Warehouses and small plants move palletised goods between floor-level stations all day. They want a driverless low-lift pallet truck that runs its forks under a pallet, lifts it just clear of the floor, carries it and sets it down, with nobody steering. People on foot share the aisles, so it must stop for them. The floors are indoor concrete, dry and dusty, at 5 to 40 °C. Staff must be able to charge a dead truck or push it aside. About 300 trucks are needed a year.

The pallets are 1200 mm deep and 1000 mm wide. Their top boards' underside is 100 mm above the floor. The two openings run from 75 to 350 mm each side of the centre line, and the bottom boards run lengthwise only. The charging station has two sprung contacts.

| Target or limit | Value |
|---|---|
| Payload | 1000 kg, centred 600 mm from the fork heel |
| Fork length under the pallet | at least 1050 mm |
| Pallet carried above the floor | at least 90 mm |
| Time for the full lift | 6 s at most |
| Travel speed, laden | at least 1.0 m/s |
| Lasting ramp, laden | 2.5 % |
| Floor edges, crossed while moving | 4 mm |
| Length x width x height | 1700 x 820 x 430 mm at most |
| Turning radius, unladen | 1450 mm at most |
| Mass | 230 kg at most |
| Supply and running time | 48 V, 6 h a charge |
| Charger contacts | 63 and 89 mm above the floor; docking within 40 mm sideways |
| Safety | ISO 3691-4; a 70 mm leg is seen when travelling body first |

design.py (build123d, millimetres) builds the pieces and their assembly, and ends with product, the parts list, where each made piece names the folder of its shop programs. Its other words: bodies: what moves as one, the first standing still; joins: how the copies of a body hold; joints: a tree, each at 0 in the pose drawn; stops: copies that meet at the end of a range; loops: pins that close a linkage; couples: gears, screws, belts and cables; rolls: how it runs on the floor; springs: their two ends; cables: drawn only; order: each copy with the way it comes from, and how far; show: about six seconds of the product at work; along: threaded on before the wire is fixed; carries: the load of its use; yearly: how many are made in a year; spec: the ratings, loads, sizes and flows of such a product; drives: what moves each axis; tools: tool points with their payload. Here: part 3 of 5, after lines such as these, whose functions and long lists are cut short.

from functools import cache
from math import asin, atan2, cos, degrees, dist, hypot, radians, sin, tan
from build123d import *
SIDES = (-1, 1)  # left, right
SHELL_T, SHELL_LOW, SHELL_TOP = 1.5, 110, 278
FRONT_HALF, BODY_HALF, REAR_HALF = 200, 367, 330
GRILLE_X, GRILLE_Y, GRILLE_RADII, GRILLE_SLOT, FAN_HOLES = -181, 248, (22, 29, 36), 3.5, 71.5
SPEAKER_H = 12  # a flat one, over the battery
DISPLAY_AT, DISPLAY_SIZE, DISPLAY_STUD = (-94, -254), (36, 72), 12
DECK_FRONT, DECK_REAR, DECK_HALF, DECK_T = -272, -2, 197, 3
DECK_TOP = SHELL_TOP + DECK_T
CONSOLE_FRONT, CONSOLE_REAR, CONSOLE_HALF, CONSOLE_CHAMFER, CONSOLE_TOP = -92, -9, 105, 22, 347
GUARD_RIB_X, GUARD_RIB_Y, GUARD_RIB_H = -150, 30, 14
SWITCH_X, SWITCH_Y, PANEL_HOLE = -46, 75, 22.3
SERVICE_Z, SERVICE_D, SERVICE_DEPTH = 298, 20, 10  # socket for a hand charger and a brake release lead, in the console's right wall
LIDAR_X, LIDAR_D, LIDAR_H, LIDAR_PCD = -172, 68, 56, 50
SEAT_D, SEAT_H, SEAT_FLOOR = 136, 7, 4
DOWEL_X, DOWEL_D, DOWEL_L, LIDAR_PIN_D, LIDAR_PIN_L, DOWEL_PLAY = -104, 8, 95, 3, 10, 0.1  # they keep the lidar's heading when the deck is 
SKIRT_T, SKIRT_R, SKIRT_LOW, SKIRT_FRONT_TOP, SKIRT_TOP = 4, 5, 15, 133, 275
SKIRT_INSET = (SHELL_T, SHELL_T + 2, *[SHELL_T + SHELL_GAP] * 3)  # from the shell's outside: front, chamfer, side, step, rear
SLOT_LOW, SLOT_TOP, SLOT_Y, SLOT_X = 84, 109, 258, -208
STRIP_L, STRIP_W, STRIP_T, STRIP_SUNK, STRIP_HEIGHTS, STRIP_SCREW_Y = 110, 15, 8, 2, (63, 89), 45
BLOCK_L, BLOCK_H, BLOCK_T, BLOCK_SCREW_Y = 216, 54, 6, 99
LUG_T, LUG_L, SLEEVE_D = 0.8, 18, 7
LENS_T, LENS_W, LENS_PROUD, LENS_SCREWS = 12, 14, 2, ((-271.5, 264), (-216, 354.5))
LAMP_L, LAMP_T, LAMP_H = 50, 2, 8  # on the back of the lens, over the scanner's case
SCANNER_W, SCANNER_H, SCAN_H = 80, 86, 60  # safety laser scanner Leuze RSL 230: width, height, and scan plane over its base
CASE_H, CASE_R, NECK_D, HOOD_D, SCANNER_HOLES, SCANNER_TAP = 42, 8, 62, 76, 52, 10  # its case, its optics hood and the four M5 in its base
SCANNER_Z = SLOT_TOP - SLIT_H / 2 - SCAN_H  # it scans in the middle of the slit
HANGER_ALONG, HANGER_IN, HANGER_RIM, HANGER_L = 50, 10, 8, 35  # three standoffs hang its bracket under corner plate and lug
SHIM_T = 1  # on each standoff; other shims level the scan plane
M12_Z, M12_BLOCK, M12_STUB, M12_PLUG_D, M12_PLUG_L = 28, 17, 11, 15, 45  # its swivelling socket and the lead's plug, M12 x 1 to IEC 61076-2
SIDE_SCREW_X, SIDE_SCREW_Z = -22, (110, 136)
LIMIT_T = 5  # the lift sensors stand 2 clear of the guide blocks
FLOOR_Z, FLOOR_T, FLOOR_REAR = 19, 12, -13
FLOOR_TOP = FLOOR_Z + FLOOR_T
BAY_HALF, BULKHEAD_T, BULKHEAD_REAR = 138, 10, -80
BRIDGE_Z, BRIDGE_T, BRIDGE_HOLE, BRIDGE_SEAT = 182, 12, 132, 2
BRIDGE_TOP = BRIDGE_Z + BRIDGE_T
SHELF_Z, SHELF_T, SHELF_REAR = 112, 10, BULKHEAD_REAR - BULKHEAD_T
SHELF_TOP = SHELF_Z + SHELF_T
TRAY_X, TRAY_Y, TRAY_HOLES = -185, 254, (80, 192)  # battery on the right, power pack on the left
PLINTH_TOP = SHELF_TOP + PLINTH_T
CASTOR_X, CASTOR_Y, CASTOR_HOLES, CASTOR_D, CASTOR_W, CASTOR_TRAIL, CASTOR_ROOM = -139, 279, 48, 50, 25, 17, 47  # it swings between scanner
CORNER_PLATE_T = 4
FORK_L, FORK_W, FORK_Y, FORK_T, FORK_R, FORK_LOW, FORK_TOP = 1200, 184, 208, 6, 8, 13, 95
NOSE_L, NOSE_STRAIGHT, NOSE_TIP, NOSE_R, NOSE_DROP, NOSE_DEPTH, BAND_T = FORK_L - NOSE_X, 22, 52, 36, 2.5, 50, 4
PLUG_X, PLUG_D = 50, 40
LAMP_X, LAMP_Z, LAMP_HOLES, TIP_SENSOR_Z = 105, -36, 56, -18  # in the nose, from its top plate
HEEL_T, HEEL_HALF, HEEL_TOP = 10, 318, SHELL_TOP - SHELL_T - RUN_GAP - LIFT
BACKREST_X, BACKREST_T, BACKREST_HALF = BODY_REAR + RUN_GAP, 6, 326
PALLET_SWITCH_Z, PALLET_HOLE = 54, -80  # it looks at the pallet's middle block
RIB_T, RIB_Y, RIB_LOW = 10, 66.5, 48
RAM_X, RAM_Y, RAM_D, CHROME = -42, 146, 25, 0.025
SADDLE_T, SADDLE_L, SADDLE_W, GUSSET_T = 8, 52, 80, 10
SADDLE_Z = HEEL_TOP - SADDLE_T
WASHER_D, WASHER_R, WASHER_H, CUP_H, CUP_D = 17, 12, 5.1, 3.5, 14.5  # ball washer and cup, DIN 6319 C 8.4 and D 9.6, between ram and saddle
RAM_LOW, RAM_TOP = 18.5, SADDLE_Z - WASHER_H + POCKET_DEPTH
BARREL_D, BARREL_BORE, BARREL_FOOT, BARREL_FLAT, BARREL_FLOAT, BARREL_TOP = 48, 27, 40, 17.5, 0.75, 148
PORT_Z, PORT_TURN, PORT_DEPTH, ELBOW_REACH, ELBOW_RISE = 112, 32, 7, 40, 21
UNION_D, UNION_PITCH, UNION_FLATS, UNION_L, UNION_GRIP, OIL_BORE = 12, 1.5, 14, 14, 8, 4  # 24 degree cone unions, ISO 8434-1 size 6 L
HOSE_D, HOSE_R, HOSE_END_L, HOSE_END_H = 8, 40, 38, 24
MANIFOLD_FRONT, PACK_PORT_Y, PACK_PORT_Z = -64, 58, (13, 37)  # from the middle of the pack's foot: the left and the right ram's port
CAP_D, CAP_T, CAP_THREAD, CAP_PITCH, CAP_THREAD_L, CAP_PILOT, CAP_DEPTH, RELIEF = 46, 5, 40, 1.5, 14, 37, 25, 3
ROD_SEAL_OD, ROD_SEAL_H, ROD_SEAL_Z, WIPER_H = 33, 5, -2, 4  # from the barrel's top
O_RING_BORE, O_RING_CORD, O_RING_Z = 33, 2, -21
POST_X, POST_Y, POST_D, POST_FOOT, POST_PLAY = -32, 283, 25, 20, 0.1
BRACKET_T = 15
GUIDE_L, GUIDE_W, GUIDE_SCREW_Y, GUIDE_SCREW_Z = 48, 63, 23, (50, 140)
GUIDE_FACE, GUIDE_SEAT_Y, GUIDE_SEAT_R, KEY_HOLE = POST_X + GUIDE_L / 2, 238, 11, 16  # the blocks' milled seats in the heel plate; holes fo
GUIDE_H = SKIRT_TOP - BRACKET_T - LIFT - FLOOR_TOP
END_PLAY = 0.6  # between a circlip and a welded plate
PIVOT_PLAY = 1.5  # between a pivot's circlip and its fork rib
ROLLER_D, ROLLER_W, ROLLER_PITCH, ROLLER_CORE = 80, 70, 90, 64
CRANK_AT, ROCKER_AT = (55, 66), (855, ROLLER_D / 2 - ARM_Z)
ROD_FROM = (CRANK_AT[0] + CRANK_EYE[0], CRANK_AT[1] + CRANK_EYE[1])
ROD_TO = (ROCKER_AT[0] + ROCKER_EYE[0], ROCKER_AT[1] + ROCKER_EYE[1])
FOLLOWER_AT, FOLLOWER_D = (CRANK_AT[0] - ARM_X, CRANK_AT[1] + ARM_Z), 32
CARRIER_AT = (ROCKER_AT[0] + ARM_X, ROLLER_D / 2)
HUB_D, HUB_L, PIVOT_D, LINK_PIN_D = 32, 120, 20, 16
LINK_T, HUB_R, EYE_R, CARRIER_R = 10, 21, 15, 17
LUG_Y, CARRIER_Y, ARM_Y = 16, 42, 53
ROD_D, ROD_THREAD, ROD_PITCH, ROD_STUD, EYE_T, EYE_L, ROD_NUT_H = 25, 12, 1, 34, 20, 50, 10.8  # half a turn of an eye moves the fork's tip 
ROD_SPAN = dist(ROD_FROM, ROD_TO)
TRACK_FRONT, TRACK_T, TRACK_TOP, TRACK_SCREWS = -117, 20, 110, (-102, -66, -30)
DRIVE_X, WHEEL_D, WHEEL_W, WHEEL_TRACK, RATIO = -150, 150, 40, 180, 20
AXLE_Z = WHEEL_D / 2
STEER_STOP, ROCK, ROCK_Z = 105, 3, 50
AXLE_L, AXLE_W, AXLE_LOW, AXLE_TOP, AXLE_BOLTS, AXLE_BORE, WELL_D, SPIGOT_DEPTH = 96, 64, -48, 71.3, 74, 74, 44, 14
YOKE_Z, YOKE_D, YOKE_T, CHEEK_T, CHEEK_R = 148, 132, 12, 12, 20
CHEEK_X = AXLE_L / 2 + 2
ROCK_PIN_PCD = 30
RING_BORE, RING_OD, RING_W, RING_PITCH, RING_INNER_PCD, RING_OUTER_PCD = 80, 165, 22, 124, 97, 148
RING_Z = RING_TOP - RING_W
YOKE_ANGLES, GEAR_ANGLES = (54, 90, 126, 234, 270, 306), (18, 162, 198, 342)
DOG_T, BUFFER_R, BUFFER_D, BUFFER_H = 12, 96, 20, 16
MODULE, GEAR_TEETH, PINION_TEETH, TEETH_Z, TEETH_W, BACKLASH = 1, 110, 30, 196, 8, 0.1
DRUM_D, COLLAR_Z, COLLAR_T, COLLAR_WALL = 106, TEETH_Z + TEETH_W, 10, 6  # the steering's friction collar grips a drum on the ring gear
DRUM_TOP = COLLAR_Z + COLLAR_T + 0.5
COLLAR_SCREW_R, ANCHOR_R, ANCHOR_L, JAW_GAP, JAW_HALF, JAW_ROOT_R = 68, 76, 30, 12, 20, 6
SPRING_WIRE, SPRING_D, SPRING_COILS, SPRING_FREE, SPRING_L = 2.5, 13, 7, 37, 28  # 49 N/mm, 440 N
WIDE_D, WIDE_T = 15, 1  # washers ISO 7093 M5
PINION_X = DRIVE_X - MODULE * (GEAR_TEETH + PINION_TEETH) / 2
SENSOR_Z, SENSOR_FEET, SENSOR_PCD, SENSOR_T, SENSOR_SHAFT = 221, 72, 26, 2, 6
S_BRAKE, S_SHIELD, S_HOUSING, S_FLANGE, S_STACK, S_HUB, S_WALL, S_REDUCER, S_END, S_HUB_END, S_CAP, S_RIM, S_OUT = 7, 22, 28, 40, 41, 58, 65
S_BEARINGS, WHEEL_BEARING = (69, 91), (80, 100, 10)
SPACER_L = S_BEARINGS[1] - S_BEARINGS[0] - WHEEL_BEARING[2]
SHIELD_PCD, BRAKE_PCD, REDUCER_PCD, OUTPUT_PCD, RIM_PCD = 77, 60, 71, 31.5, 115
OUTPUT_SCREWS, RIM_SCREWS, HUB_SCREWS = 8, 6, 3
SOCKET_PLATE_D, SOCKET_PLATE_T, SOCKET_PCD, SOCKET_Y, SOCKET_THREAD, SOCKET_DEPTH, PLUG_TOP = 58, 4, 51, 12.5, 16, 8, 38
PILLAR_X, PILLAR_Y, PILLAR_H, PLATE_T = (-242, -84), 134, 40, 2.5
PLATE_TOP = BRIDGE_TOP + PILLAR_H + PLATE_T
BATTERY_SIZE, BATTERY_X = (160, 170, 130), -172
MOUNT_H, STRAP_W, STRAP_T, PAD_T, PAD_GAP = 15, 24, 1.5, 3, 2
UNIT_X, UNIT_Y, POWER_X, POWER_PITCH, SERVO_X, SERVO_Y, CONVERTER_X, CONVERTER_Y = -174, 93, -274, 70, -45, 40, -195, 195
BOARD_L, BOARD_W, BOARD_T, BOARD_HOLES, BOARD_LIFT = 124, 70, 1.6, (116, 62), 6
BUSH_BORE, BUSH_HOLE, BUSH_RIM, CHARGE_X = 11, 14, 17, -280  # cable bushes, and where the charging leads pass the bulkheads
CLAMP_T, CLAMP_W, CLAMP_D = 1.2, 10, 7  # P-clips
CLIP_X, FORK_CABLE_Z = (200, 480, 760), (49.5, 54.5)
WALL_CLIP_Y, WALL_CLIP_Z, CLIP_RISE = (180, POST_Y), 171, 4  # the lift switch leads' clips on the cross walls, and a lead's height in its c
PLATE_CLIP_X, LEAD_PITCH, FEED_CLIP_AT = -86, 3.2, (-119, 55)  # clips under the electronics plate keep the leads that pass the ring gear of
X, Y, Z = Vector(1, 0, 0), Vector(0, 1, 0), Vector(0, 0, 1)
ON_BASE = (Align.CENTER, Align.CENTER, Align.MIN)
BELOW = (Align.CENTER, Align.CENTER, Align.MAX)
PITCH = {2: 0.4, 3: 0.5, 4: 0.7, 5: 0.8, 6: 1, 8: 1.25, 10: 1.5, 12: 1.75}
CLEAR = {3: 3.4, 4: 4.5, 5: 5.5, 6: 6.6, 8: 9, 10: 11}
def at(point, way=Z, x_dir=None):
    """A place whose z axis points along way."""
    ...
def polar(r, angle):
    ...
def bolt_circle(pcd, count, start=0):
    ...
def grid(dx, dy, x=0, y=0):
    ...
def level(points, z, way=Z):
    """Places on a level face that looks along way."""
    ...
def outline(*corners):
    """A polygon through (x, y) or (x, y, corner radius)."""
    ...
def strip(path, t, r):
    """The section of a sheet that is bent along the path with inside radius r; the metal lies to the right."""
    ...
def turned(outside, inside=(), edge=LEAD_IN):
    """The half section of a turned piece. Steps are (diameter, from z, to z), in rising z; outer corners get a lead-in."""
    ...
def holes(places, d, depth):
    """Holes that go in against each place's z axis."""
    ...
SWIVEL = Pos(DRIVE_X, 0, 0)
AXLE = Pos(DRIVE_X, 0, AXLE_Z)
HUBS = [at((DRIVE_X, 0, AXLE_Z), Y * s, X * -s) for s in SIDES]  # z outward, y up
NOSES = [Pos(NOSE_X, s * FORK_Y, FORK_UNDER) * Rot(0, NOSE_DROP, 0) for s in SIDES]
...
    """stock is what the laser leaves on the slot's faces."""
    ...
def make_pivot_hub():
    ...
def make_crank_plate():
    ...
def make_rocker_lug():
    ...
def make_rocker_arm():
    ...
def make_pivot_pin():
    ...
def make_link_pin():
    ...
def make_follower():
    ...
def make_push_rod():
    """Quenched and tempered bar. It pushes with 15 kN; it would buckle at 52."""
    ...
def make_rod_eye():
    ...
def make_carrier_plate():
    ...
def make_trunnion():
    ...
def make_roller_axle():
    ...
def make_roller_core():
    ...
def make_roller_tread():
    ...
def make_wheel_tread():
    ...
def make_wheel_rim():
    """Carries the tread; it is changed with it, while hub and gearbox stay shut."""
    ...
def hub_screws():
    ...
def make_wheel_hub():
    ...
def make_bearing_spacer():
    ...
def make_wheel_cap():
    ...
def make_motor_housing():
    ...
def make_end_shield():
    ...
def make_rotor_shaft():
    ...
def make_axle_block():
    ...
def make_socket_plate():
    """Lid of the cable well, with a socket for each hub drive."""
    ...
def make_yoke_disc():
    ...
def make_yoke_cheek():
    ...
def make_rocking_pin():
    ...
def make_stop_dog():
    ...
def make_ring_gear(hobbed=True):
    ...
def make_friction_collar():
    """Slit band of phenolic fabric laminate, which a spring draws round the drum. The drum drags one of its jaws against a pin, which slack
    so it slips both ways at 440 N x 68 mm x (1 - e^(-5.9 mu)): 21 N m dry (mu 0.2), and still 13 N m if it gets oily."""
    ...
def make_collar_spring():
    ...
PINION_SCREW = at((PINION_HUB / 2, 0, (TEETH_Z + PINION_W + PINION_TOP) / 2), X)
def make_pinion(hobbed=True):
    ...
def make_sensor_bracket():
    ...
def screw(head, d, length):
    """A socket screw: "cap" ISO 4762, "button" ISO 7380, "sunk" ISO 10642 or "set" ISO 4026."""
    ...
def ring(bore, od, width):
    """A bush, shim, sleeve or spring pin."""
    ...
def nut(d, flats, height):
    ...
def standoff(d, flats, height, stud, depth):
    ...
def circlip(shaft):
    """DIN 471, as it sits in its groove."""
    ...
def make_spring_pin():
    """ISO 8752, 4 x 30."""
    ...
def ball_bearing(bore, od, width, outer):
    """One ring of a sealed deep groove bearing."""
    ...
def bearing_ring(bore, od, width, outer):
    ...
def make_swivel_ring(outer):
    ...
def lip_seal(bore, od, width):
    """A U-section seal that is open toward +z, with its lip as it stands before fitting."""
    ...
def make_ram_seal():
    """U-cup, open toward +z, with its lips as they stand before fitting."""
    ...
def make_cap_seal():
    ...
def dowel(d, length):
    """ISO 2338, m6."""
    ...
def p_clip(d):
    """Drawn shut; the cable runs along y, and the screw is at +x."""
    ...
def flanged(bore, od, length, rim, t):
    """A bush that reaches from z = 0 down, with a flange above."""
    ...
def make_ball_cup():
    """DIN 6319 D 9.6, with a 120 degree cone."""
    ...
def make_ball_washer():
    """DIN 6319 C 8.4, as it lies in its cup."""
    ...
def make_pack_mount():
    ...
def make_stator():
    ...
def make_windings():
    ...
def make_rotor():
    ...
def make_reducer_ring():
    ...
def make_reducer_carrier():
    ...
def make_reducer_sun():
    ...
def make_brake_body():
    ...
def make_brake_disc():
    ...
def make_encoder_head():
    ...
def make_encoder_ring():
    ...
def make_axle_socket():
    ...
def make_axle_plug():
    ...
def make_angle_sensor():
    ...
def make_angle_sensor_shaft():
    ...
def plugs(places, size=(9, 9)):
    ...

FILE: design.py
@cache
def cased(kind):
    length, width, height, sockets = CASES[kind]
    with BuildPart() as part:
        Box(length - 2 * FOOT_L, width, height, align=ON_BASE)
        chamfer(part.edges().group_by(Axis.Z)[-1], 1)
        Box(length, width, FOOT_T, align=ON_BASE)
        holes(level([(s * (length - FOOT_L) / 2, 0) for s in SIDES], FOOT_T), CLEAR[4], FOOT_T)
        if kind in ("computer", "servo", "converter"):
            with Locations((12 * (kind == "converter"), 0, height)), GridLocations(0, 6, 1, width // 6 - 1):
                Box(length - 2 * FOOT_L - (34 if kind == "converter" else 8), 3, 8, mode=Mode.SUBTRACT)  # cooling fins
        plugs(sockets)
    return part.part


def make_battery():
    with BuildPart() as part:
        Box(*BATTERY_SIZE, align=ON_BASE)
        fillet(part.edges().filter_by(Axis.Z), 8)
        chamfer(part.edges().group_by(Axis.Z)[-1], 2)
        with Locations((-BATTERY_SIZE[0] / 2 - 9, -42, 80)):
            Box(20, 40, 64)  # terminal box
        with Locations(*[(TRAY_X - BATTERY_X, s * 62, BATTERY_SIZE[2]) for s in SIDES]):
            Box(TRAY_HOLES[0] - STRAP_W - 1, 20, 5, align=ON_BASE)  # the lid's two beads, which the straps locate lengthwise
        plugs(BATTERY_PLUGS)
    return part.part


def make_strap_pad():
    """As it stands before the strap squeezes it by a third."""
    with BuildPart() as part:
        Box(STRAP_W - 4, BATTERY_SIZE[1] - 20, PAD_T, align=BELOW)
    return part.part


def make_power_pack():
    """Motor and pump, tank, and a manifold with check, relief and lowering valves and a pressure transmitter."""
    with BuildPart() as part:
        Box(TRAY_HOLES[0] + 18, TRAY_HOLES[1] + 10, 4, align=ON_BASE)
        holes(level(grid(*TRAY_HOLES), 4), CLEAR[4], 4)
        with Locations((MANIFOLD_FRONT, 67, 4)):
            Box(152, 40, 86, align=(Align.MIN, Align.CENTER, Align.MIN))  # manifold
        for port in PACK_PORTS:
            add(port * Pos(0, 0, -UNION_L) * nut(UNION_D, UNION_FLATS, 4))
        with Locations(*PACK_PORTS):
            Cylinder(UNION_D / 2, UNION_L, align=BELOW)
        holes(PACK_PORTS, OIL_BORE, UNION_L)
        with Locations(at((-26, 47, 46), -Y)):
            Cylinder(38, 128, align=ON_BASE)  # motor
        with Locations(at((52, 47, 46), -Y)):
            Cylinder(35, 116, align=ON_BASE)  # tank
        with Locations((52, -40, 78)):
            Cylinder(9, 14, align=ON_BASE)  # filler and breather
        with Locations((-26, 10, 82)):
            Box(40, 44, 26, align=ON_BASE)  # start relay
        with Locations((24, 58, 90), (-48, 62, 90)):
            Cylinder(9, 24, align=ON_BASE)  # lowering valve, pressure transmitter
        plugs(PACK_PLUGS, (11, 11))
    return part.part


def make_ram_elbow():
    """Stud elbow, x along the port."""
    tip = BARREL_D / 2 - PORT_DEPTH
    with BuildPart() as part:
        with Locations(at((tip, 0, PORT_Z), X)):
            Cylinder(5, PORT_DEPTH + 2, align=ON_BASE)
        with Locations(at((BARREL_D / 2 + 2, 0, PORT_Z), X)):
            Cylinder(7, ELBOW_REACH + 4 - BARREL_D / 2, align=ON_BASE)
        with Locations((ELBOW_REACH, 0, PORT_Z)):
            Cylinder(UNION_D / 2, ELBOW_RISE, align=ON_BASE)
        holes([at((tip, 0, PORT_Z), -X)], OIL_BORE, ELBOW_REACH + 1 - tip)
        holes(level([(ELBOW_REACH, 0)], PORT_Z + ELBOW_RISE), OIL_BORE, ELBOW_RISE)
    return part.part


def make_hose_end():
    """Crimped 90 degree end with its swivel nut, z = 0 on the union's tip."""
    with BuildPart() as part:
        with BuildLine(Plane.XZ) as way:
            FilletPolyline((0, 0), (0, HOSE_END_H), (HOSE_END_L, HOSE_END_H), radius=10)
        with BuildSketch():
            Circle(3.5)
        sweep(path=way.line)
        with BuildSketch(Plane.XY.offset(-UNION_GRIP)):
            RegularPolygon(UNION_FLATS / 2, 6, major_radius=False)
        extrude(amount=UNION_L)
        with Locations(at((HOSE_END_L, 0, HOSE_END_H), X)):
            Cylinder(5.5, 22, align=BELOW)  # ferrule
        holes(level([(0, 0)], 0), UNION_D, UNION_GRIP)
        with BuildSketch():
            Circle(OIL_BORE / 2)
        sweep(path=way.line, mode=Mode.SUBTRACT)
    return part.part


def make_castor_plate():
    with BuildPart() as part:
        Box(CASTOR_HOLES + 12, CASTOR_HOLES + 12, 4, align=BELOW)
        revolve(turned([(20, -21, -18.1), (12, -18.1, -10), (40, -10, -4)]), Axis.Z)
        holes(level(grid(CASTOR_HOLES, CASTOR_HOLES), 0), CLEAR[6], 4)
    return part.part


def make_castor_fork():
    axle, half = CASTOR_D / 2 - SHELF_Z, CASTOR_W / 2 + 5
    with BuildPart() as part:
        extrude(Plane.XZ * outline((-13, -18), (11, -18), (-2, axle + 12, 6), (CASTOR_TRAIL + 8, axle + 8, 6), (CASTOR_TRAIL + 8, axle - 8, 6), (-16, axle - 4, 8)), half, both=True)
        Box(100, CASTOR_W + 2, 2 * SHELF_Z, mode=Mode.SUBTRACT)
        revolve(turned([(44, -18, -10.1)], [(12.2, -18, -10.1)]), Axis.Z)
        with Locations(at((CASTOR_TRAIL, 0, axle), Y)):
            Cylinder(4, 2 * half + 2)
        with Locations(*[(6, s * (half + 0.5), axle + 7) for s in SIDES]):
            Cylinder(4, -axle - 25, align=ON_BASE)  # spring struts
    return part.part


def make_castor_wheel():
    with BuildPart() as part:
        revolve(turned([(CASTOR_D, -CASTOR_W / 2, CASTOR_W / 2)], [(8.1, -CASTOR_W / 2, CASTOR_W / 2)], 1.5), Axis.Z)
    return part.part


def make_lidar_base():
    with BuildPart() as part:
        revolve(turned([(LIDAR_D, 0, 20)], edge=1), Axis.Z)
        holes(level(LIDAR_SCREWS, 0, -Z), 4, 9)
        holes(level(LIDAR_PINS, 0, -Z), LIDAR_PIN_D + 0.03, 5)
    return part.part


def make_lidar_window():
    with BuildPart() as part:
        revolve(Plane.XZ * outline((0, 20), (LIDAR_D / 2 - 2, 20), (LIDAR_D / 2 - 2, LIDAR_H, 3), (0, LIDAR_H)), Axis.Z)
    return part.part


def make_lidar_lamps():
    with BuildPart() as part:
        with Locations((-LIDAR_D / 2, 0, 10), (2 - LIDAR_D / 2, 0, 36)):
            Box(6, 20, 15)
        add(make_lidar_base(), mode=Mode.SUBTRACT)
        add(make_lidar_window(), mode=Mode.SUBTRACT)
    return part.part


def make_corner_scanner():
    """Its back is at +x; the beam leaves through the hood's cone."""
    with BuildPart() as part:
        with BuildSketch():
            RectangleRounded(SCANNER_W, SCANNER_W, CASE_R)
        extrude(amount=CASE_H)
        revolve(Plane.XZ * outline((0, CASE_H), (NECK_D / 2, CASE_H), (HOOD_D / 2, SCANNER_H - 8), (HOOD_D / 2, SCANNER_H, 2), (0, SCANNER_H)), Axis.Z)
        holes(level(grid(SCANNER_HOLES, SCANNER_HOLES), 0, -Z), 5, SCANNER_TAP)
    return part.part


def make_corner_socket():
    """The scanner's connection block, which swivels about x on its back."""
    with BuildPart() as part:
        Box(M12_BLOCK, M12_BLOCK, M12_BLOCK)
        fillet(part.edges().group_by(Axis.X)[-1], 3)
        revolve(turned([(12, M12_BLOCK / 2, M12_BLOCK / 2 + M12_STUB)]), Axis.Z)
    return part.part


def make_corner_plug():
    with BuildPart() as part:
        revolve(turned([(M12_PLUG_D, 0, 14), (M12_PLUG_D - 1, 14, M12_PLUG_L - 12), (9, M12_PLUG_L - 12, M12_PLUG_L)], [(12, 0, M12_STUB - 1)], 0.4), Axis.Z)
    return part.part


def make_corner_lamp():
    with BuildPart() as part:
        Box(LAMP_L, LAMP_T, LAMP_H)
    return part.part


def make_lift_sensor():
    """Flat inductive switch, z from the skirt inward. The guide block leaves its upper spot when down, and its lower one when up."""
    with BuildPart() as part:
        with Locations((0, 18, 0)):
            Box(16, 80, LIMIT_T, align=ON_BASE)
        holes(level([(0, s * (SIDE_SCREW_Z[1] - SIDE_SCREW_Z[0]) / 2) for s in SIDES], LIMIT_T), 4, LIMIT_T)
    return part.part


def make_tip_lamp():
    with BuildPart() as part:
        Box(36, LAMP_HOLES + 12, 3, align=BELOW)
        Box(36, LAMP_HOLES - 12, 12, align=BELOW)
        holes(level([(0, s * LAMP_HOLES / 2) for s in SIDES], 0), CLEAR[4], 3)
    return part.part


def make_pallet_switch():
    """Flat photoelectric switch between heel plate and backrest, x toward the pallet."""
    with BuildPart() as part:
        Box(3.5, 18, 44, align=(Align.MIN, Align.CENTER, Align.CENTER))
        with Locations(at((0, 0, 0), X)):
            Cylinder(6, 5.5, align=ON_BASE)
    return part.part


def make_cable_lug():
    with BuildPart() as part:
        with Locations((5, 0, 0)):
            Box(10, 6, LUG_T, align=ON_BASE)
        Cylinder(4.5, LUG_T, align=ON_BASE)
        with Locations(at((LUG_L, 0, 3.2), -X)):
            Cylinder(3.2, 9, align=ON_BASE)
        holes(level([(0, 0)], LUG_T), 4.3, LUG_T)
    return part.part


def make_cable_clip():
    with BuildPart() as part:
        Box(16, 20, 1.5, align=ON_BASE)
        Box(8, 13, 8, align=ON_BASE)
        with Locations((0, 0, 1.5)):
            Box(8, 10, 5, align=ON_BASE, mode=Mode.SUBTRACT)
    return part.part


def make_nose_plug():
    with BuildPart() as part:
        r = PLUG_D / 2 - 0.1
        revolve(Plane.XZ * outline((0, 0.8), (0, 0.2), (r - 0.6, 0.2), (r - 0.6, -FORK_T - 3), (r - 0.2, -FORK_T - 3), (r + 0.5, -FORK_T - 0.5), (r + 0.5, -FORK_T - 0.1), (r, -FORK_T - 0.1),
                                   (r, 0), (r + 2.5, 0), (r + 2, 0.8)), Axis.Z)
        with PolarLocations(r, 8):
            Box(4, 9, FORK_T + 3, align=BELOW, mode=Mode.SUBTRACT)  # leaves eight prongs
    return part.part


def panel_body(collar, height, depth):
    """The collar and M22 barrel of a panel device."""
    return turned([(22, -depth, 0), (collar, 0, height)], edge=1)


def make_stop_body():
    with BuildPart() as part:
        revolve(panel_body(38, 13, 13), Axis.Z)
        holes(level([(0, 0)], 13), 18.3, 12)
    return part.part


def make_stop_head():
    with BuildPart() as part:
        revolve(Plane.XZ * outline((0, 6), (9, 6), (9, 22), (22, 22, 1.5), (22, 37, 8), (0, 37)), Axis.Z)
    return part.part


def make_contact_block():
    with BuildPart() as part:
        with Locations((0, 0, -13)):
            Box(29, 29, 6, align=BELOW)
            Box(36, 20, 30, align=BELOW)
    return part.part


def make_main_switch():
    with BuildPart() as part:
        revolve(panel_body(30, 14, 13), Axis.Z)
        holes(level([(0, 0)], 14), 8.3, 10)
    return part.part


def make_main_switch_knob():
    with BuildPart() as part:
        with Locations((0, 0, 14.2)):
            Box(9, 26, 20, align=ON_BASE)
            Cylinder(4, 10, align=BELOW)
        fillet(part.edges().group_by(Axis.Z)[-1].filter_by(Axis.X), 8)
    return part.part


def make_beacon():
    with BuildPart() as part:
        revolve(panel_body(44, 8, 13), Axis.Z)
        revolve(Plane.XZ * outline((0, 8), (21, 8), (21, 38, 19), (0, 38)), Axis.Z)  # dome
    return part.part


def make_aerial():
    with BuildPart() as part:
        revolve(turned([(6.35, -7, 0), (10, 0, 26)]), Axis.Z)
        with Locations(at((0, 0, 21), -Y)):
            Cone(4.5, 3, 68, align=ON_BASE)
    return part.part


def make_service_socket():
    with BuildPart() as part:
        revolve(turned([(SERVICE_D, -SERVICE_DEPTH, 0), (SERVICE_D + 5, 0, 2), (SERVICE_D + 2, 2, 5)]), Axis.Z)  # with its cap on
    return part.part


def make_display():
    w, l = DISPLAY_SIZE
    with BuildPart() as part:
        Box(w, l, 1.5, align=ON_BASE)
        Box(w - 6, l - 6, 16, align=BELOW)
        with Locations((0, 0, 1.5)):
            Box(w - 8, l - 8, 0.6, mode=Mode.SUBTRACT)
        with Locations(*[(0, s * DISPLAY_STUD, -16) for s in SIDES]):
            Cylinder(1.5, 7, align=BELOW)
    return part.part


def make_display_bracket():
    half = DISPLAY_SIZE[0] / 2 + 1
    with BuildPart() as part:
        extrude(Plane.XZ * strip([(half, -SHELL_T), (half, -18), (-half, -18), (-half, -SHELL_T)], 1.5, 1), DISPLAY_STUD + 5, both=True)
        holes(level([(0, s * DISPLAY_STUD) for s in SIDES], -18, -Z), CLEAR[3], 1.5)
    return part.part


def make_fan():
    with BuildPart() as part:
        with BuildSketch():
            RectangleRounded(80, 80, 4)
            Circle(38, mode=Mode.SUBTRACT)
            Circle(17)
            with PolarLocations(27, 7):
                Rectangle(26, 11, rotation=25)
        extrude(amount=-15)
        holes(level(grid(FAN_HOLES, FAN_HOLES), 0), CLEAR[4], 15)
    return part.part


def make_fan_guard():
    with BuildPart() as part:
        with BuildSketch():
            for r in range(40, 10, -7):
                Circle(r)
                Circle(r - 1.6, mode=Mode.SUBTRACT)
            with PolarLocations(0, 2, 45, 180):
                Rectangle(100, 3)
            with GridLocations(FAN_HOLES, FAN_HOLES, 2, 2):
                Circle(4.5)
                Circle(CLEAR[4] / 2, mode=Mode.SUBTRACT)
        extrude(amount=-1.6)
    return part.part


def make_speaker():
    with BuildPart() as part:
        Box(82, 82, 3, align=BELOW)
        revolve(Plane.XZ * outline((0, -3), (38, -3), (16, -8), (16, -SPEAKER_H), (0, -SPEAKER_H)), Axis.Z)
        Cone(12, 36, 6, align=BELOW, mode=Mode.SUBTRACT)
        holes(level(grid(FAN_HOLES, FAN_HOLES), 0), CLEAR[4], 3)
    return part.part


def each(piece, places):
    return [place * piece for place in places]


CHEEKS = [at((DRIVE_X + s * CHEEK_X, 0, AXLE_Z + ROCK_Z), X * s, Y * s) for s in SIDES]  # z outward, y up
CASTORS = [Pos(CASTOR_X, s * CASTOR_Y, SHELF_Z) for s in SIDES]
PIVOTS = in_fork(CRANK_AT) + in_fork(ROCKER_AT)
EYES = [rod * place for rod in RODS for place in (Pos(0, 0, 0), Pos(ROD_SPAN, 0, 0) * Rot(0, 0, 180))]
LINKS = (FOLLOWER_AT, ROD_FROM, ROD_TO)
SENSOR = Pos(PINION_X, 0, SENSOR_Z)
PINION = Pos(PINION_X, 0, 0) * Rot(0, 0, 180 + 180 / PINION_TEETH)
GEAR_SCREWS = [SWIVEL * p for p in level([polar(RING_INNER_PCD / 2, a) for a in GEAR_ANGLES], DRUM_TOP)]
on_collar = lambda y, way=Y: at((DRIVE_X + COLLAR_SCREW_R, y, COLLAR_Z + COLLAR_T / 2), way, X)  # along its screw
SPRING_ENDS = [on_collar(JAW_HALF + WIDE_T + y) for y in (0, SPRING_L)]
LIDAR = Pos(LIDAR_X, 0, DECK_TOP + SEAT_FLOOR)
STOP, BEACON, KEY = [Pos(SWITCH_X, k * SWITCH_Y, CONSOLE_TOP) for k in (-1, 0, 1)]
LIFT_SENSORS = [at((SIDE_SCREW_X, s * (REAR_HALF - SKIRT_INSET[-1] - SKIRT_T), sum(SIDE_SCREW_Z) / 2), Y * -s, X * s) for s in SIDES]
LUGS = [at((BLOCK_BACK, s * STRIP_SCREW_Y, z), X, Y * s) for z, s in zip(STRIP_HEIGHTS, SIDES)]  # minus below, plus above
STRIP_FACE = BLOCK_BACK - BLOCK_T + STRIP_SUNK - STRIP_T
STRIP_NUTS = [lug * Pos(0, 0, LUG_T) for lug in LUGS] + [at((BLOCK_BACK, -s * STRIP_SCREW_Y, z), X) for z, s in zip(STRIP_HEIGHTS, SIDES)]
GLANDS = [b * Pos(0, 0, BARREL_TOP) for b in BARRELS]
SOCKET_PLATE = AXLE * Pos(0, 0, AXLE_TOP)
AXLE_SOCKETS = [SOCKET_PLATE * Pos(0, s * SOCKET_Y, SOCKET_PLATE_T) for s in SIDES]
CABLE_CLAMPS = COIL_CLAMPS + BRIDGE_CLAMPS + HEEL_CLAMPS + [FEED_CLAMP]
BUSHES = [at((-HEEL_T, y, z), -X) for y, z in HEEL_WAYS] + [at((CHARGE_X, s * BAY_HALF, BLOCK_Z), Y * -s) for s in SIDES]
CLIPS = [at((x, s * (FORK_Y - FORK_W / 2 + FORK_T), sum(FORK_CABLE_Z) / 2), Y * s, X) for s in SIDES for x in CLIP_X]
BODY_CLIPS = [at((BULKHEAD_REAR, s * y, WALL_CLIP_Z), X, Y) for s in SIDES for y in WALL_CLIP_Y] + [at((PLATE_CLIP_X, 0, PLATE_TOP - PLATE_T), -Z, Y)]
SHELL_UNDER = SHELL_TOP - SHELL_T

if __name__ == "__main__":
    assembly = Compound(children=[
        Pos(0, 0, 0) * make_skirt(),  # Skirt-1
        *each(make_floor_plate(), paired(FLOOR_Z + FLOOR_T / 2)),  # Floor plate
        *each(make_bulkhead(), [Pos(0, s * (BAY_HALF + BULKHEAD_T / 2), 0) for s in SIDES]),  # Bulkhead
        *each(make_cross_wall(), CROSS_WALLS),  # Cross wall
        Pos(0, 0, BRIDGE_Z) * make_bridge(),  # Bridge-1
        *each(make_shelf(), paired(SHELF_Z + SHELF_T / 2)),  # Shelf
        *each(make_post_bracket(), paired(SKIRT_TOP - BRACKET_T / 2)),  # Post bracket
        *each(make_corner_plate(), paired(SLOT_LOW - CORNER_PLATE_T / 2)),  # Corner plate
        *each(make_corner_lug(), paired(SLOT_LOW - CORNER_PLATE_T / 2)),  # Corner lug
        *each(make_corner_lens(), paired(SLOT_LOW + LENS_T / 2)),  # Corner lens
        *each(make_corner_lamp(), CORNER_LAMPS),  # Corner lamp
        *each(make_corner_scanner(), CORNER_SCANNERS),  # Corner scanner
        *each(make_corner_socket(), M12_SOCKETS),  # Corner socket
        *each(make_corner_plug(), M12_PLUGS),  # Corner plug
        *each(make_corner_bracket(), paired(SCANNER_Z - CORNER_PLATE_T / 2)),  # Corner bracket
        *each(standoff(5, 8, HANGER_L, 8, 12), level(both_sides(HANGERS), SCANNER_Z + HANGER_L, -Z)),  # Corner standoff
        *each(ring(5, 10, SHIM_T), level(both_sides(HANGERS), SCANNER_Z + HANGER_L)),  # Levelling shim
        *each(screw("button", 5, 12), level(both_sides(HANGERS), SCANNER_Z - CORNER_PLATE_T, -Z)),  # Standoff screw
        *each(screw("cap", 3, 10), level(both_sides(LENS_SCREWS), SLOT_LOW - CORNER_PLATE_T, -Z)),  # Corner screw
        *each(screw("button", 5, 12), level(both_sides(SCANNER_SCREWS), SCANNER_Z - CORNER_PLATE_T, -Z)),  # Scanner screw
        at((BLOCK_BACK, 0, BLOCK_Z), -X, -Y) * make_charging_block(),  # Charging block-1
        *each(make_charging_strip(), [at((STRIP_FACE + STRIP_T, 0, z), -X, -Y) for z in STRIP_HEIGHTS]),  # Charging strip
        *each(make_cable_lug(), LUGS),  # Cable lug
        *each(ring(4.3, SLEEVE_D, BLOCK_T - STRIP_SUNK), [lug * Rot(180, 0, 0) for lug in LUGS]),  # Contact sleeve
        *each(screw("sunk", 4, 16), [at((STRIP_FACE, s * STRIP_SCREW_Y, z), -X) for s in SIDES for z in STRIP_HEIGHTS]),  # Strip screw
        *each(nut(4, 7, 3.2), STRIP_NUTS),  # Strip nut
        *each(screw("button", 4, 16), block_screws()),  # Block screw
        *each(nut(4, 7, 3.2), block_screws(BLOCK_BACK, X)),  # Block nut
        *each(make_castor_plate(), CASTORS),  # Castor plate
        *each(make_castor_fork(), CASTORS),  # Castor fork
        *each(make_castor_wheel(), [c * Pos(CASTOR_TRAIL, 0, CASTOR_D / 2 - SHELF_Z) * ALONG_Y for c in CASTORS]),  # Castor wheel
        *each(screw("button", 6, 12), level(both_sides(CASTOR_SCREWS), SHELF_Z - 4, -Z)),  # Castor screw
        *each(make_lift_sensor(), LIFT_SENSORS),  # Lift sensor
        *each(screw("button", 4, 8), side_screws()),  # Side screw
        *each(p_clip(HOSE_D), PIPE_CLAMPS),  # Pipe clip
        *each(p_clip(CLAMP_D), CABLE_CLAMPS),  # Loop clip
        *each(screw("button", 4, 10), clamp_screws(CABLE_CLAMPS, z=2 * CLAMP_T) + clamp_screws(PIPE_CLAMPS, HOSE_D, 2 * CLAMP_T)),  # Clip screw
        *each(nut(4, 7, 3.2), [place * Rot(180, 0, 0) for place in clamp_screws([*COIL_CLAMPS, FEED_CLAMP], z=-PLATE_T)]),  # Clip nut

        SWIVEL * Pos(0, 0, RING_Z) * make_swivel_ring(True),  # Swivel outer ring-1
        SWIVEL * Pos(0, 0, RING_Z) * make_swivel_ring(False),  # Swivel inner ring-1
        *each(screw("sunk", 5, 20), level(ring_screws(), BRIDGE_TOP)),  # Ring screw
        SWIVEL * make_yoke_disc(),  # Yoke disc-1
        *each(make_yoke_cheek(), CHEEKS),  # Yoke cheek
        SWIVEL * make_stop_dog(),  # Stop dog-1
        *each(screw("sunk", 5, 25), [SWIVEL * p for p in level([polar(RING_INNER_PCD / 2, a) for a in YOKE_ANGLES], YOKE_Z, -Z)]),  # Yoke screw
        *each(ring(12, BUFFER_D, BUFFER_H - 1), level(BUFFERS, BRIDGE_Z - 0.5, -Z)),  # Steering buffer
        *each(ring(8.4, 12, BUFFER_H), level(BUFFERS, BRIDGE_Z, -Z)),  # Buffer tube
        *each(screw("cap", 8, 25), level(BUFFERS, BRIDGE_Z - BUFFER_H, -Z)),  # Buffer screw
        SWIVEL * make_ring_gear(),  # Ring gear-1
        *each(ring(5.3, WIDE_D, WIDE_T), GEAR_SCREWS),  # Gear washer
        *each(screw("button", 5, 40), [p * Pos(0, 0, WIDE_T) for p in GEAR_SCREWS]),  # Gear screw
        SWIVEL * Pos(0, 0, COLLAR_Z) * make_friction_collar(),  # Friction collar-1
        SWIVEL * at((ANCHOR_R, 0, COLLAR_Z + COLLAR_T + 1), -Z) * dowel(DOWEL_D, ANCHOR_L),  # Collar pin-1
        on_collar(-JAW_HALF - WIDE_T, -Y) * screw("cap", 5, 80),  # Collar screw-1
        *each(ring(5.3, WIDE_D, WIDE_T), [on_collar(-JAW_HALF, -Y), on_collar(JAW_HALF), SPRING_ENDS[1]]),  # Collar washer
        SPRING_ENDS[0] * make_collar_spring(),  # Collar spring-1
        SPRING_ENDS[1] * Pos(0, 0, WIDE_T) * nut(5, 8, 6.2),  # Collar nut-1
        PINION * make_pinion(),  # Pinion-1
        PINION * PINION_SCREW * screw("set", 3, 5),  # Pinion screw-1
        Pos(PINION_X, 0, BRIDGE_TOP) * make_sensor_bracket(),  # Sensor bracket-1
        SENSOR * make_angle_sensor(),  # Angle sensor-1
        SENSOR * make_angle_sensor_shaft(),  # Angle sensor shaft-1
        *each(screw("button", 3, 6), [SENSOR * p for p in level(bolt_circle(SENSOR_PCD, 3, 180), -SENSOR_T, -Z)]),  # Sensor screw
        *each(screw("cap", 4, 10), level(sensor_feet(), BRIDGE_TOP + SENSOR_T)),  # Bracket screw
        *each(make_rocking_pin(), CHEEKS),  # Rocking pin
        *each(screw("cap", 4, 12), [c * p for c in CHEEKS for p in level(bolt_circle(ROCK_PIN_PCD, 3, 90), CHEEK_T + 4)]),  # Rocking pin screw
        AXLE * make_axle_block(),  # Axle block-1

        *each(flanged(PIVOT_D, PIVOT_D + 3, 20, 30, 1.5), [c * Pos(0, 0, AXLE_L / 2 - CHEEK_X) for c in CHEEKS]),  # Rocking bush
        SOCKET_PLATE * make_socket_plate(),  # Socket plate-1
        *each(screw("button", 3, 8), [SOCKET_PLATE * p for p in level(bolt_circle(SOCKET_PCD, 2), SOCKET_PLATE_T)]),  # Socket screw
        *each(make_axle_socket(), AXLE_SOCKETS),  # Axle socket
        *each(make_axle_plug(), AXLE_SOCKETS),  # Axle plug
        *each(make_motor_housing(), HUBS),  # Motor housing
        *each(screw("cap", 6, 20), on_hubs(grid(AXLE_BOLTS, AXLE_BOLTS), S_FLANGE)),  # Housing screw
        *each(make_stator(), on_hubs([(0, 0)], S_STACK)),  # Stator
        *each(make_windings(), on_hubs([(0, 0)], S_STACK)),  # Windings
        *each(make_rotor(), on_hubs([(0, 0)], S_STACK)),  # Rotor
        *each(make_rotor_shaft(), HUBS),  # Rotor shaft
        *each(ball_bearing(12, 24, 6, True), [h * Pos(0, 0, s) for h in HUBS for s in (S_SHIELD + 2, S_WALL)]),  # Motor bearing outer
        *each(ball_bearing(12, 24, 6, False), [h * Pos(0, 0, s) for h in HUBS for s in (S_SHIELD + 2, S_WALL)]),  # Motor bearing inner
        *each(make_end_shield(), HUBS),  # End shield
        *each(screw("button", 3, 10), on_hubs(bolt_circle(SHIELD_PCD, 4, 45), S_SHIELD, -Z)),  # Shield screw
        *each(make_brake_body(), HUBS),  # Brake body
        *each(make_brake_disc(), HUBS),  # Brake disc
        *each(screw("cap", 3, 20), on_hubs(bolt_circle(BRAKE_PCD, 3, 30), S_BRAKE, -Z)),  # Brake screw
        *each(make_encoder_head(), HUBS),  # Encoder head
        *each(make_encoder_ring(), HUBS),  # Encoder ring
        *each(screw("button", 3, 8), on_hubs([(0, 16), (0, -16)], S_BRAKE - 4, -Z)),  # Encoder screw
        *each(make_reducer_ring(), HUBS),  # Reducer ring
        *each(make_reducer_carrier(), HUBS),  # Reducer carrier
        *each(make_reducer_sun(), HUBS),  # Reducer sun
        *each(screw("cap", 4, 10), on_hubs(bolt_circle(REDUCER_PCD, 6), S_END + 4)),  # Reducer screw
        *each(bearing_ring(*WHEEL_BEARING, True), [h * Pos(0, 0, s) for h in HUBS for s in S_BEARINGS]),  # Wheel bearing outer
        *each(bearing_ring(*WHEEL_BEARING, False), [h * Pos(0, 0, s) for h in HUBS for s in S_BEARINGS]),  # Wheel bearing inner
        *each(make_bearing_spacer(), on_hubs([(0, 0)], S_BEARINGS[1] - SPACER_L)),  # Bearing spacer
        *each(lip_seal(90, 110, 8), on_hubs([(0, 0)], S_HUB)),  # Hub seal
        *each(make_wheel_hub(), HUBS),  # Wheel hub
        *each(make_wheel_rim(), HUBS),  # Wheel rim
        *each(make_wheel_tread(), on_hubs([(0, 0)], WHEEL_TRACK / 2)),  # Wheel tread
        *each(make_wheel_cap(), HUBS),  # Wheel cap
        *each(screw("sunk", 5, 12), on_hubs(bolt_circle(OUTPUT_PCD, OUTPUT_SCREWS), S_OUT)),  # Cap screw
        *each(screw("sunk", 4, 12), on_hubs(hub_screws(), S_RIM)),  # Hub screw
        *each(screw("sunk", 5, 20), on_hubs(bolt_circle(RIM_PCD, RIM_SCREWS), S_OUT)),  # Rim screw

        Pos(0, 0, 0) * make_heel_plate(),  # Heel plate-1
        Pos(0, -FORK_Y, 0) * make_left_fork(),  # Left fork-1
        Pos(0, FORK_Y, 0) * make_right_fork(),  # Right fork-1
        *each(make_fork_rib(), in_fork((0, 0), -RIB_Y, RIB_Y)),  # Fork rib
        *each(make_nose_top(), NOSES),  # Nose top
        *each(make_nose_band(), NOSES),  # Nose band
        *each(make_lamp_plate(), [n * Pos(0, 0, LAMP_Z) for n in NOSES]),  # Lamp plate
        Pos(BACKREST_X, 0, 0) * make_backrest(),  # Backrest-1
        *each(make_saddle(), [Pos(-HEEL_T, s * RAM_Y, SADDLE_Z) for s in SIDES]),  # Saddle
        *each(make_gusset(), [Pos(-HEEL_T, s * RAM_Y + e * (SADDLE_W - GUSSET_T) / 2, SADDLE_Z) for s in SIDES for e in SIDES]),  # Gusset
        *each(make_tip_lamp(), [n * Pos(LAMP_X, 0, LAMP_Z) for n in NOSES]),  # Tip lamp
        *each(screw("button", 4, 8), [n * at((LAMP_X, e * LAMP_HOLES / 2, LAMP_Z - 3), -Z) for n in NOSES for e in SIDES]),  # Lamp screw
        *each(ring(0, 12, 40), [n * at((NOSE_L, 0, TIP_SENSOR_Z), -X) for n in NOSES]),  # Tip sensor
        *each(nut(12, 17, 4), [n * at((NOSE_L - BAND_T, 0, TIP_SENSOR_Z), -X) for n in NOSES]),  # Sensor locknut
        *each(make_nose_plug(), [n * Pos(PLUG_X, 0, FORK_T) for n in NOSES]),  # Nose plug
        Pos(0, 0, PALLET_SWITCH_Z) * make_pallet_switch(),  # Pallet switch-1
        *each(make_cable_clip(), CLIPS + BODY_CLIPS),  # Cable clip
        *each(flanged(BUSH_BORE, BUSH_HOLE + 0.4, HEEL_T, BUSH_RIM, 1.5), BUSHES),  # Cable bush

        *each(make_guide_block(), [Pos(POST_X, s * POST_Y, FLOOR_TOP) for s in SIDES]),  # Guide block
        *each(ring(POST_D, POST_D + 3, 25), [Pos(POST_X, s * POST_Y, FLOOR_TOP + z) for s in SIDES for z in (1, GUIDE_H - 26)]),  # Guide bush
        *each(screw("cap", 8, 55), guide_screws(GUIDE_FACE - GUIDE_L)),  # Guide screw
        *each(make_guide_post(), level(both_sides([(POST_X, POST_Y)]), 0)),  # Guide post
        *each(circlip(POST_FOOT), level(both_sides([(POST_X, POST_Y)]), FLOOR_Z - END_PLAY - 1.25)),  # Post circlip
        *each(make_ram_seat(), [b * Pos(0, 0, FLOOR_TOP) for b in BARRELS]),  # Ram seat
        *each(make_ram_barrel(), BARRELS),  # Ram barrel
        *each(circlip(BARREL_FOOT), [b * Pos(0, 0, FLOOR_Z - END_PLAY - 1.8) * Rot(0, 0, -90) for b in BARRELS]),  # Barrel circlip
        *each(make_ram_seal(), [g * at((0, 0, ROD_SEAL_Z), -Z) for g in GLANDS]),  # Ram seal
        *each(lip_seal(RAM_D, ROD_SEAL_OD, WIPER_H), [g * Pos(0, 0, CAP_T - WIPER_H) for g in GLANDS]),  # Ram wiper
        *each(make_cap_seal(), [g * Pos(0, 0, O_RING_Z) for g in GLANDS]),  # Cap seal
        *each(make_ram_cap(), GLANDS),  # Ram cap
        *each(make_ram_elbow(), BARRELS),  # Ram elbow
        *each(make_hose_end(), HOSE_ENDS),  # Hose end
        *each(make_ram(), [b * Pos(0, 0, RAM_LOW) for b in BARRELS]),  # Ram
        *each(make_ball_cup(), [b * Pos(0, 0, SADDLE_Z - WASHER_H) for b in BARRELS]),  # Ball cup
        *each(make_ball_washer(), [b * Pos(0, 0, SADDLE_Z - WASHER_H) for b in BARRELS]),  # Ball washer
        *each(screw("sunk", 5, 25), [b * Pos(0, 0, HEEL_TOP) for b in BARRELS]),  # Ram screw
        *each(make_track(), in_fork((0, 0))),  # Track
        *each(screw("button", 10, 25), level(both_sides([(x, FORK_Y) for x in TRACK_SCREWS]), FLOOR_Z, -Z)),  # Track screw

        *each(make_pivot_hub(), [p * ALONG_Y for p in PIVOTS]),  # Pivot hub
        *each(ring(PIVOT_D, PIVOT_D + 3, 20), outward(CRANK_AT, HUB_L / 2 - 20.5) + outward(ROCKER_AT, HUB_L / 2 - 20.5)),  # Pivot bush
        *each(make_pivot_pin(), [p * ALONG_Y for p in PIVOTS]),  # Pivot pin
        *each(circlip(PIVOT_D), outward(CRANK_AT, RIB_Y + RIB_T / 2 + PIVOT_PLAY + 0.05) + outward(ROCKER_AT, RIB_Y + RIB_T / 2 + PIVOT_PLAY + 0.05)),  # Pivot circlip
        *each(make_crank_plate(), in_fork(CRANK_AT, -LUG_Y, LUG_Y)),  # Crank plate
        *each(make_rocker_lug(), in_fork(ROCKER_AT, -LUG_Y, LUG_Y)),  # Rocker lug
        *each(make_rocker_arm(), in_fork(ROCKER_AT, -ARM_Y, ARM_Y)),  # Rocker arm
        *each(make_link_pin(), [p * ALONG_Y for c in LINKS for p in in_fork(c)]),  # Link pin
        *each(circlip(LINK_PIN_D), [p for c in LINKS for p in outward(c, LUG_Y + LINK_T / 2 + END_PLAY + 0.05)]),  # Link circlip
        *each(ring(LINK_PIN_D, LINK_PIN_D + 2, EYE_T), [p * ALONG_Y for c in LINKS for p in in_fork(c, -EYE_T / 2)]),  # Link bush
        *each(make_follower(), [p * ALONG_Y for p in in_fork(FOLLOWER_AT)]),  # Follower
        *each(make_push_rod(), [r * at((ROD_SPAN / 2, 0, 0), X) for r in RODS]),  # Push rod
        *each(make_rod_eye(), EYES),  # Rod eye
        *each(nut(ROD_THREAD, 18, ROD_NUT_H), [e * at((EYE_L, 0, 0), X) for e in EYES]),  # Rod nut
        *each(ring(LINK_PIN_D, LINK_PIN_D + 2, LINK_T), outward(CARRIER_AT, ARM_Y - LINK_T / 2)),  # Arm bush
        *each(make_carrier_plate(), in_fork(CARRIER_AT, -CARRIER_Y, CARRIER_Y)),  # Carrier plate
        *each(make_trunnion(), outward(CARRIER_AT, CARRIER_Y)),  # Trunnion
        *each(make_spring_pin(), [p * Pos(k * ROLLER_PITCH / 2, 0, 15) for p in in_fork(CARRIER_AT, -CARRIER_Y, CARRIER_Y) for k in (-1, 0, 1)]),  # Spring pin
        *each(make_roller_axle(), ROLLERS),  # Roller axle
        *each(make_roller_core(), ROLLERS),  # Roller core
        *each(make_roller_tread(), ROLLERS),  # Roller tread
        *each(ball_bearing(20, 47, 14, True), [r * Pos(0, 0, e * (ROLLER_W / 2 - 7) - 7) for r in ROLLERS for e in SIDES]),  # Roller bearing outer
        *each(ball_bearing(20, 47, 14, False), [r * Pos(0, 0, e * (ROLLER_W / 2 - 7) - 7) for r in ROLLERS for e in SIDES]),  # Roller bearing inner
        *each(ring(20, 28, 1.5), [r * Pos(0, 0, e * (ROLLER_W / 2 + 0.75) - 0.75) for r in ROLLERS for e in SIDES]),  # Roller shim

        Pos(0, 0, SHELF_TOP) * make_battery_plinth(),  # Battery plinth-1
        BATTERY * make_battery(),  # Battery-1
        *each(make_battery_strap(), [Pos(TRAY_X + e * TRAY_HOLES[0] / 2, TRAY_Y, PLINTH_TOP) for e in SIDES]),  # Battery strap
        *each(make_strap_pad(), [Pos(TRAY_X + e * TRAY_HOLES[0] / 2, TRAY_Y, PLINTH_TOP + BATTERY_SIZE[2] + PAD_GAP) for e in SIDES]),  # Strap pad
        *each(screw("cap", 4, 20), level(TRAY, PLINTH_TOP + STRAP_T)),  # Strap screw
        PACK * make_power_pack(),  # Power pack-1
        *each(make_pack_mount(), level(LEFT_TRAY, SHELF_TOP)),  # Pack mount
        *each(nut(4, 7, 5), level(LEFT_TRAY, SHELF_TOP + MOUNT_H + 4)),  # Pack nut
        UNITS["Computer"][1] * cased("computer"),  # Computer-1
        UNITS["Safety controller"][1] * cased("safety"),  # Safety controller-1
        *each(cased("servo"), [UNITS[n][1] for n in ("Left servo", "Right servo")]),  # Servo drive
        UNITS["Distributor"][1] * cased("distributor"),  # Distribution block-1
        *each(cased("contactor"), [UNITS[n][1] for n in ("Main contactor", "Charge contactor")]),  # Contactor
        UNITS["Fuse"][1] * cased("fuse"),  # Fuse holder-1
        UNITS["Precharge unit"][1] * cased("precharge"),  # Precharge unit-1
        UNITS["Charging diode"][1] * cased("diode"),  # Charging diode-1
        UNITS["24 V converter"][1] * cased("converter"),  # Control converter-1
        UNITS["12 V converter"][1] * cased("converter"),  # Computer converter-1
        UNITS["Radio"][1] * cased("radio"),  # Radio-1
        *each(screw("cap", 4, 10), level(feet(*BRIDGE_UNITS), BRIDGE_TOP + FOOT_T) + level(feet("24 V converter", "12 V converter"), FLOOR_TOP + FOOT_T)),  # Unit screw
        *each(screw("cap", 4, 10), level(feet("Radio"), PLATE_TOP + FOOT_T)),  # Radio screw
        *each(nut(4, 7, 3.2), level(feet("Radio"), PLATE_TOP - PLATE_T, -Z)),  # Radio nut
        *each(standoff(5, 8, PILLAR_H, 8, 12), level(PILLARS, BRIDGE_TOP) + level(PILLARS, PLATE_TOP)),  # Pillar
        Pos(0, 0, PLATE_TOP - PLATE_T) * make_electronics_plate(),  # Electronics plate-1
        *each(standoff(3, 5.5, BOARD_LIFT, 6, 4), level(grid(*BOARD_HOLES, UNIT_X, -UNIT_Y), PLATE_TOP)),  # Board standoff
        *each(nut(3, 5.5, 2.4), level(grid(*BOARD_HOLES, UNIT_X, -UNIT_Y), PLATE_TOP - PLATE_T, -Z)),  # Board nut
        BOARD * make_io_board(),  # IO board-1
        *each(screw("button", 3, 5), [BOARD * p for p in level(grid(*BOARD_HOLES), BOARD_T)]),  # Board screw

        Pos(0, 0, 0) * make_shell_band(),  # Shell band-1
        Pos(0, 0, 0) * make_shell_top(),  # Shell top-1
        *each(screw("button", 4, 6), shell_screws()),  # Shell screw
        *each(ring(0, 4, 25), level(GRILLE_STUDS[0], SHELL_TOP, -Z)),  # Fan stud
        *each(ring(0, 4, 10), level(GRILLE_STUDS[1], SHELL_TOP, -Z)),  # Speaker stud
        *each(nut(4, 7, 3.2), level(GRILLE_STUDS[0], SHELL_UNDER - 16.6, -Z) + level(GRILLE_STUDS[1], SHELL_UNDER - 3, -Z)),  # Grille nut
        Pos(GRILLE_X, -GRILLE_Y, SHELL_UNDER) * make_fan(),  # Fan-1
        Pos(GRILLE_X, -GRILLE_Y, SHELL_UNDER - 15) * make_fan_guard(),  # Fan guard-1
        Pos(GRILLE_X, GRILLE_Y, SHELL_UNDER) * make_speaker(),  # Speaker-1
        Pos(*DISPLAY_AT, SHELL_TOP) * make_display(),  # Display-1
        Pos(*DISPLAY_AT, SHELL_TOP) * make_display_bracket(),  # Display bracket-1
        *each(nut(3, 5.5, 2.4), level([(DISPLAY_AT[0], DISPLAY_AT[1] + s * DISPLAY_STUD) for s in SIDES], SHELL_TOP - 18, -Z)),  # Display nut
        Pos(0, 0, SHELL_TOP) * make_deck(),  # Deck-1
        *each(screw("button", 5, 12), level(PILLARS, DECK_TOP)),  # Deck screw
        *each(dowel(DOWEL_D, DOWEL_L), level(DOWELS, DECK_TOP, -Z)),  # Deck dowel
        Pos(0, 0, 0) * make_console_wall(),  # Console wall-1
        Pos(0, 0, 0) * make_lidar_guard(),  # Lidar guard-1
        *each(make_guard_rib(), [Pos(0, s * GUARD_RIB_Y, CONSOLE_TOP - DECK_T) for s in SIDES]),  # Guard rib
        Pos(LIDAR_X, 0, DECK_TOP) * make_lidar_seat(),  # Lidar seat-1
        LIDAR * make_lidar_base(),  # Lidar base-1
        LIDAR * make_lidar_window(),  # Lidar window-1
        LIDAR * make_lidar_lamps(),  # Lidar lamps-1
        *each(screw("button", 4, 12), [LIDAR * p for p in level(LIDAR_SCREWS, -SEAT_FLOOR - DECK_T, -Z)]),  # Lidar screw
        *each(dowel(LIDAR_PIN_D, LIDAR_PIN_L), [LIDAR * p for p in level(LIDAR_PINS, -SEAT_FLOOR - DECK_T)]),  # Lidar dowel
        STOP * make_stop_body(),  # Stop button body-1
        STOP * make_stop_head(),  # Stop button head-1
        STOP * make_contact_block(),  # Stop button contacts-1
        KEY * make_main_switch(),  # Main switch-1
        KEY * make_main_switch_knob(),  # Main switch knob-1
        KEY * make_contact_block(),  # Main switch contacts-1
        BEACON * make_beacon(),  # Beacon-1
        BEACON * make_contact_block(),  # Beacon terminals-1
        *each(ring(22, 29, 6), [p * at((0, 0, -DECK_T), -Z) for p in (STOP, BEACON, KEY)]),  # Panel nut
        AERIAL * make_aerial(),  # Aerial-1
        AERIAL * at((0, 0, -DECK_T), -Z) * nut(6.35, 8, 2),  # Aerial nut-1
        SERVICE * make_service_socket(),  # Service socket-1
        SERVICE * at((0, 0, -DECK_T), -Z, X) * nut(SERVICE_D, 23, 3),  # Service socket nut-1
    ])


# ---- The product

def n(name, *numbers):
    return [f"{name}-{k}" for k in numbers]


def upto(name, count):
    return n(name, *range(1, count + 1))


def share(k, *names, per=1, skip=0):
    """The copies on side k (0 left, 1 right) of pieces that have per copies a side."""
    return [f"{name}-{skip + k * per + j + 1}" for name in names for j in range(per)]


def made(name, material, finish, **more):
    return {name: {"folder": name.lower().replace(" ", "_"), "material": material, "finish": finish, **more}}


def bought(what, finish, material, **grams):
    """A unit as sold, with the grams of each of its pieces."""
    return {name.replace("_", " "): {"bought": what, "finish": finish, "material": material, "grams": g} for name, g in grams.items()}


def thread(male, d, start, end, pitch=None):
    return {"male": male, "d": d, "pitch": pitch or PITCH[d], "from": list(start), "to": list(end)}


def taps(d, points, z0, z1):
    return [thread(False, d, (x, y, z0), (x, y, z1)) for x, y in points]


S235, S355, DC01, C45, ALLOY, FREE, ALU = "mild steel S235", "structural steel S355", "steel DC01", "steel C45", "alloy steel 42CrMo4", "free-cutting steel 11SMnPb30", "aluminium 6061-T6"
BLACK, WHITE, ZINC, GROUND, DARK = "#16181a paint", "#f1f1ee paint", "zinc steel", "ground steel", "blackened steel"
MOTOR = "frameless servo motor 70 x 18, bore 40, 48 V, 400 W, 1.27 N m, 3.5 N m peak, 3000 rpm, Hall sensors"
REDUCER = "planetary reducer set 20:1, two stages, 62 x 35, 40 N m, 64 N m peak, 80 N m in an emergency stop"
SWIVEL_RING = "bolted crossed roller bearing 80 x 165 x 22, both rings tapped, static 50.9 kN"
CASTOR = "sprung swivel castor, top plate 60 x 60, 50 x 25 polyurethane, 120 kg, set to press with 150 N"
SCANNER_UNIT = "safety laser scanner Leuze RSL 230, 80 x 80 x 86, IEC 61496 type 3, PL d, 275 degrees, 3 m protective field, two OSSD outputs, two-channel field inputs, swivelling M12 socket, 24 V 4 W"
STEERING_STOP = "rubber stop 20 x 16, bonded on a steel tube for M8"
LIDAR_UNIT = "navigation lidar 360 degrees, 25 m, 12 V 4 W"
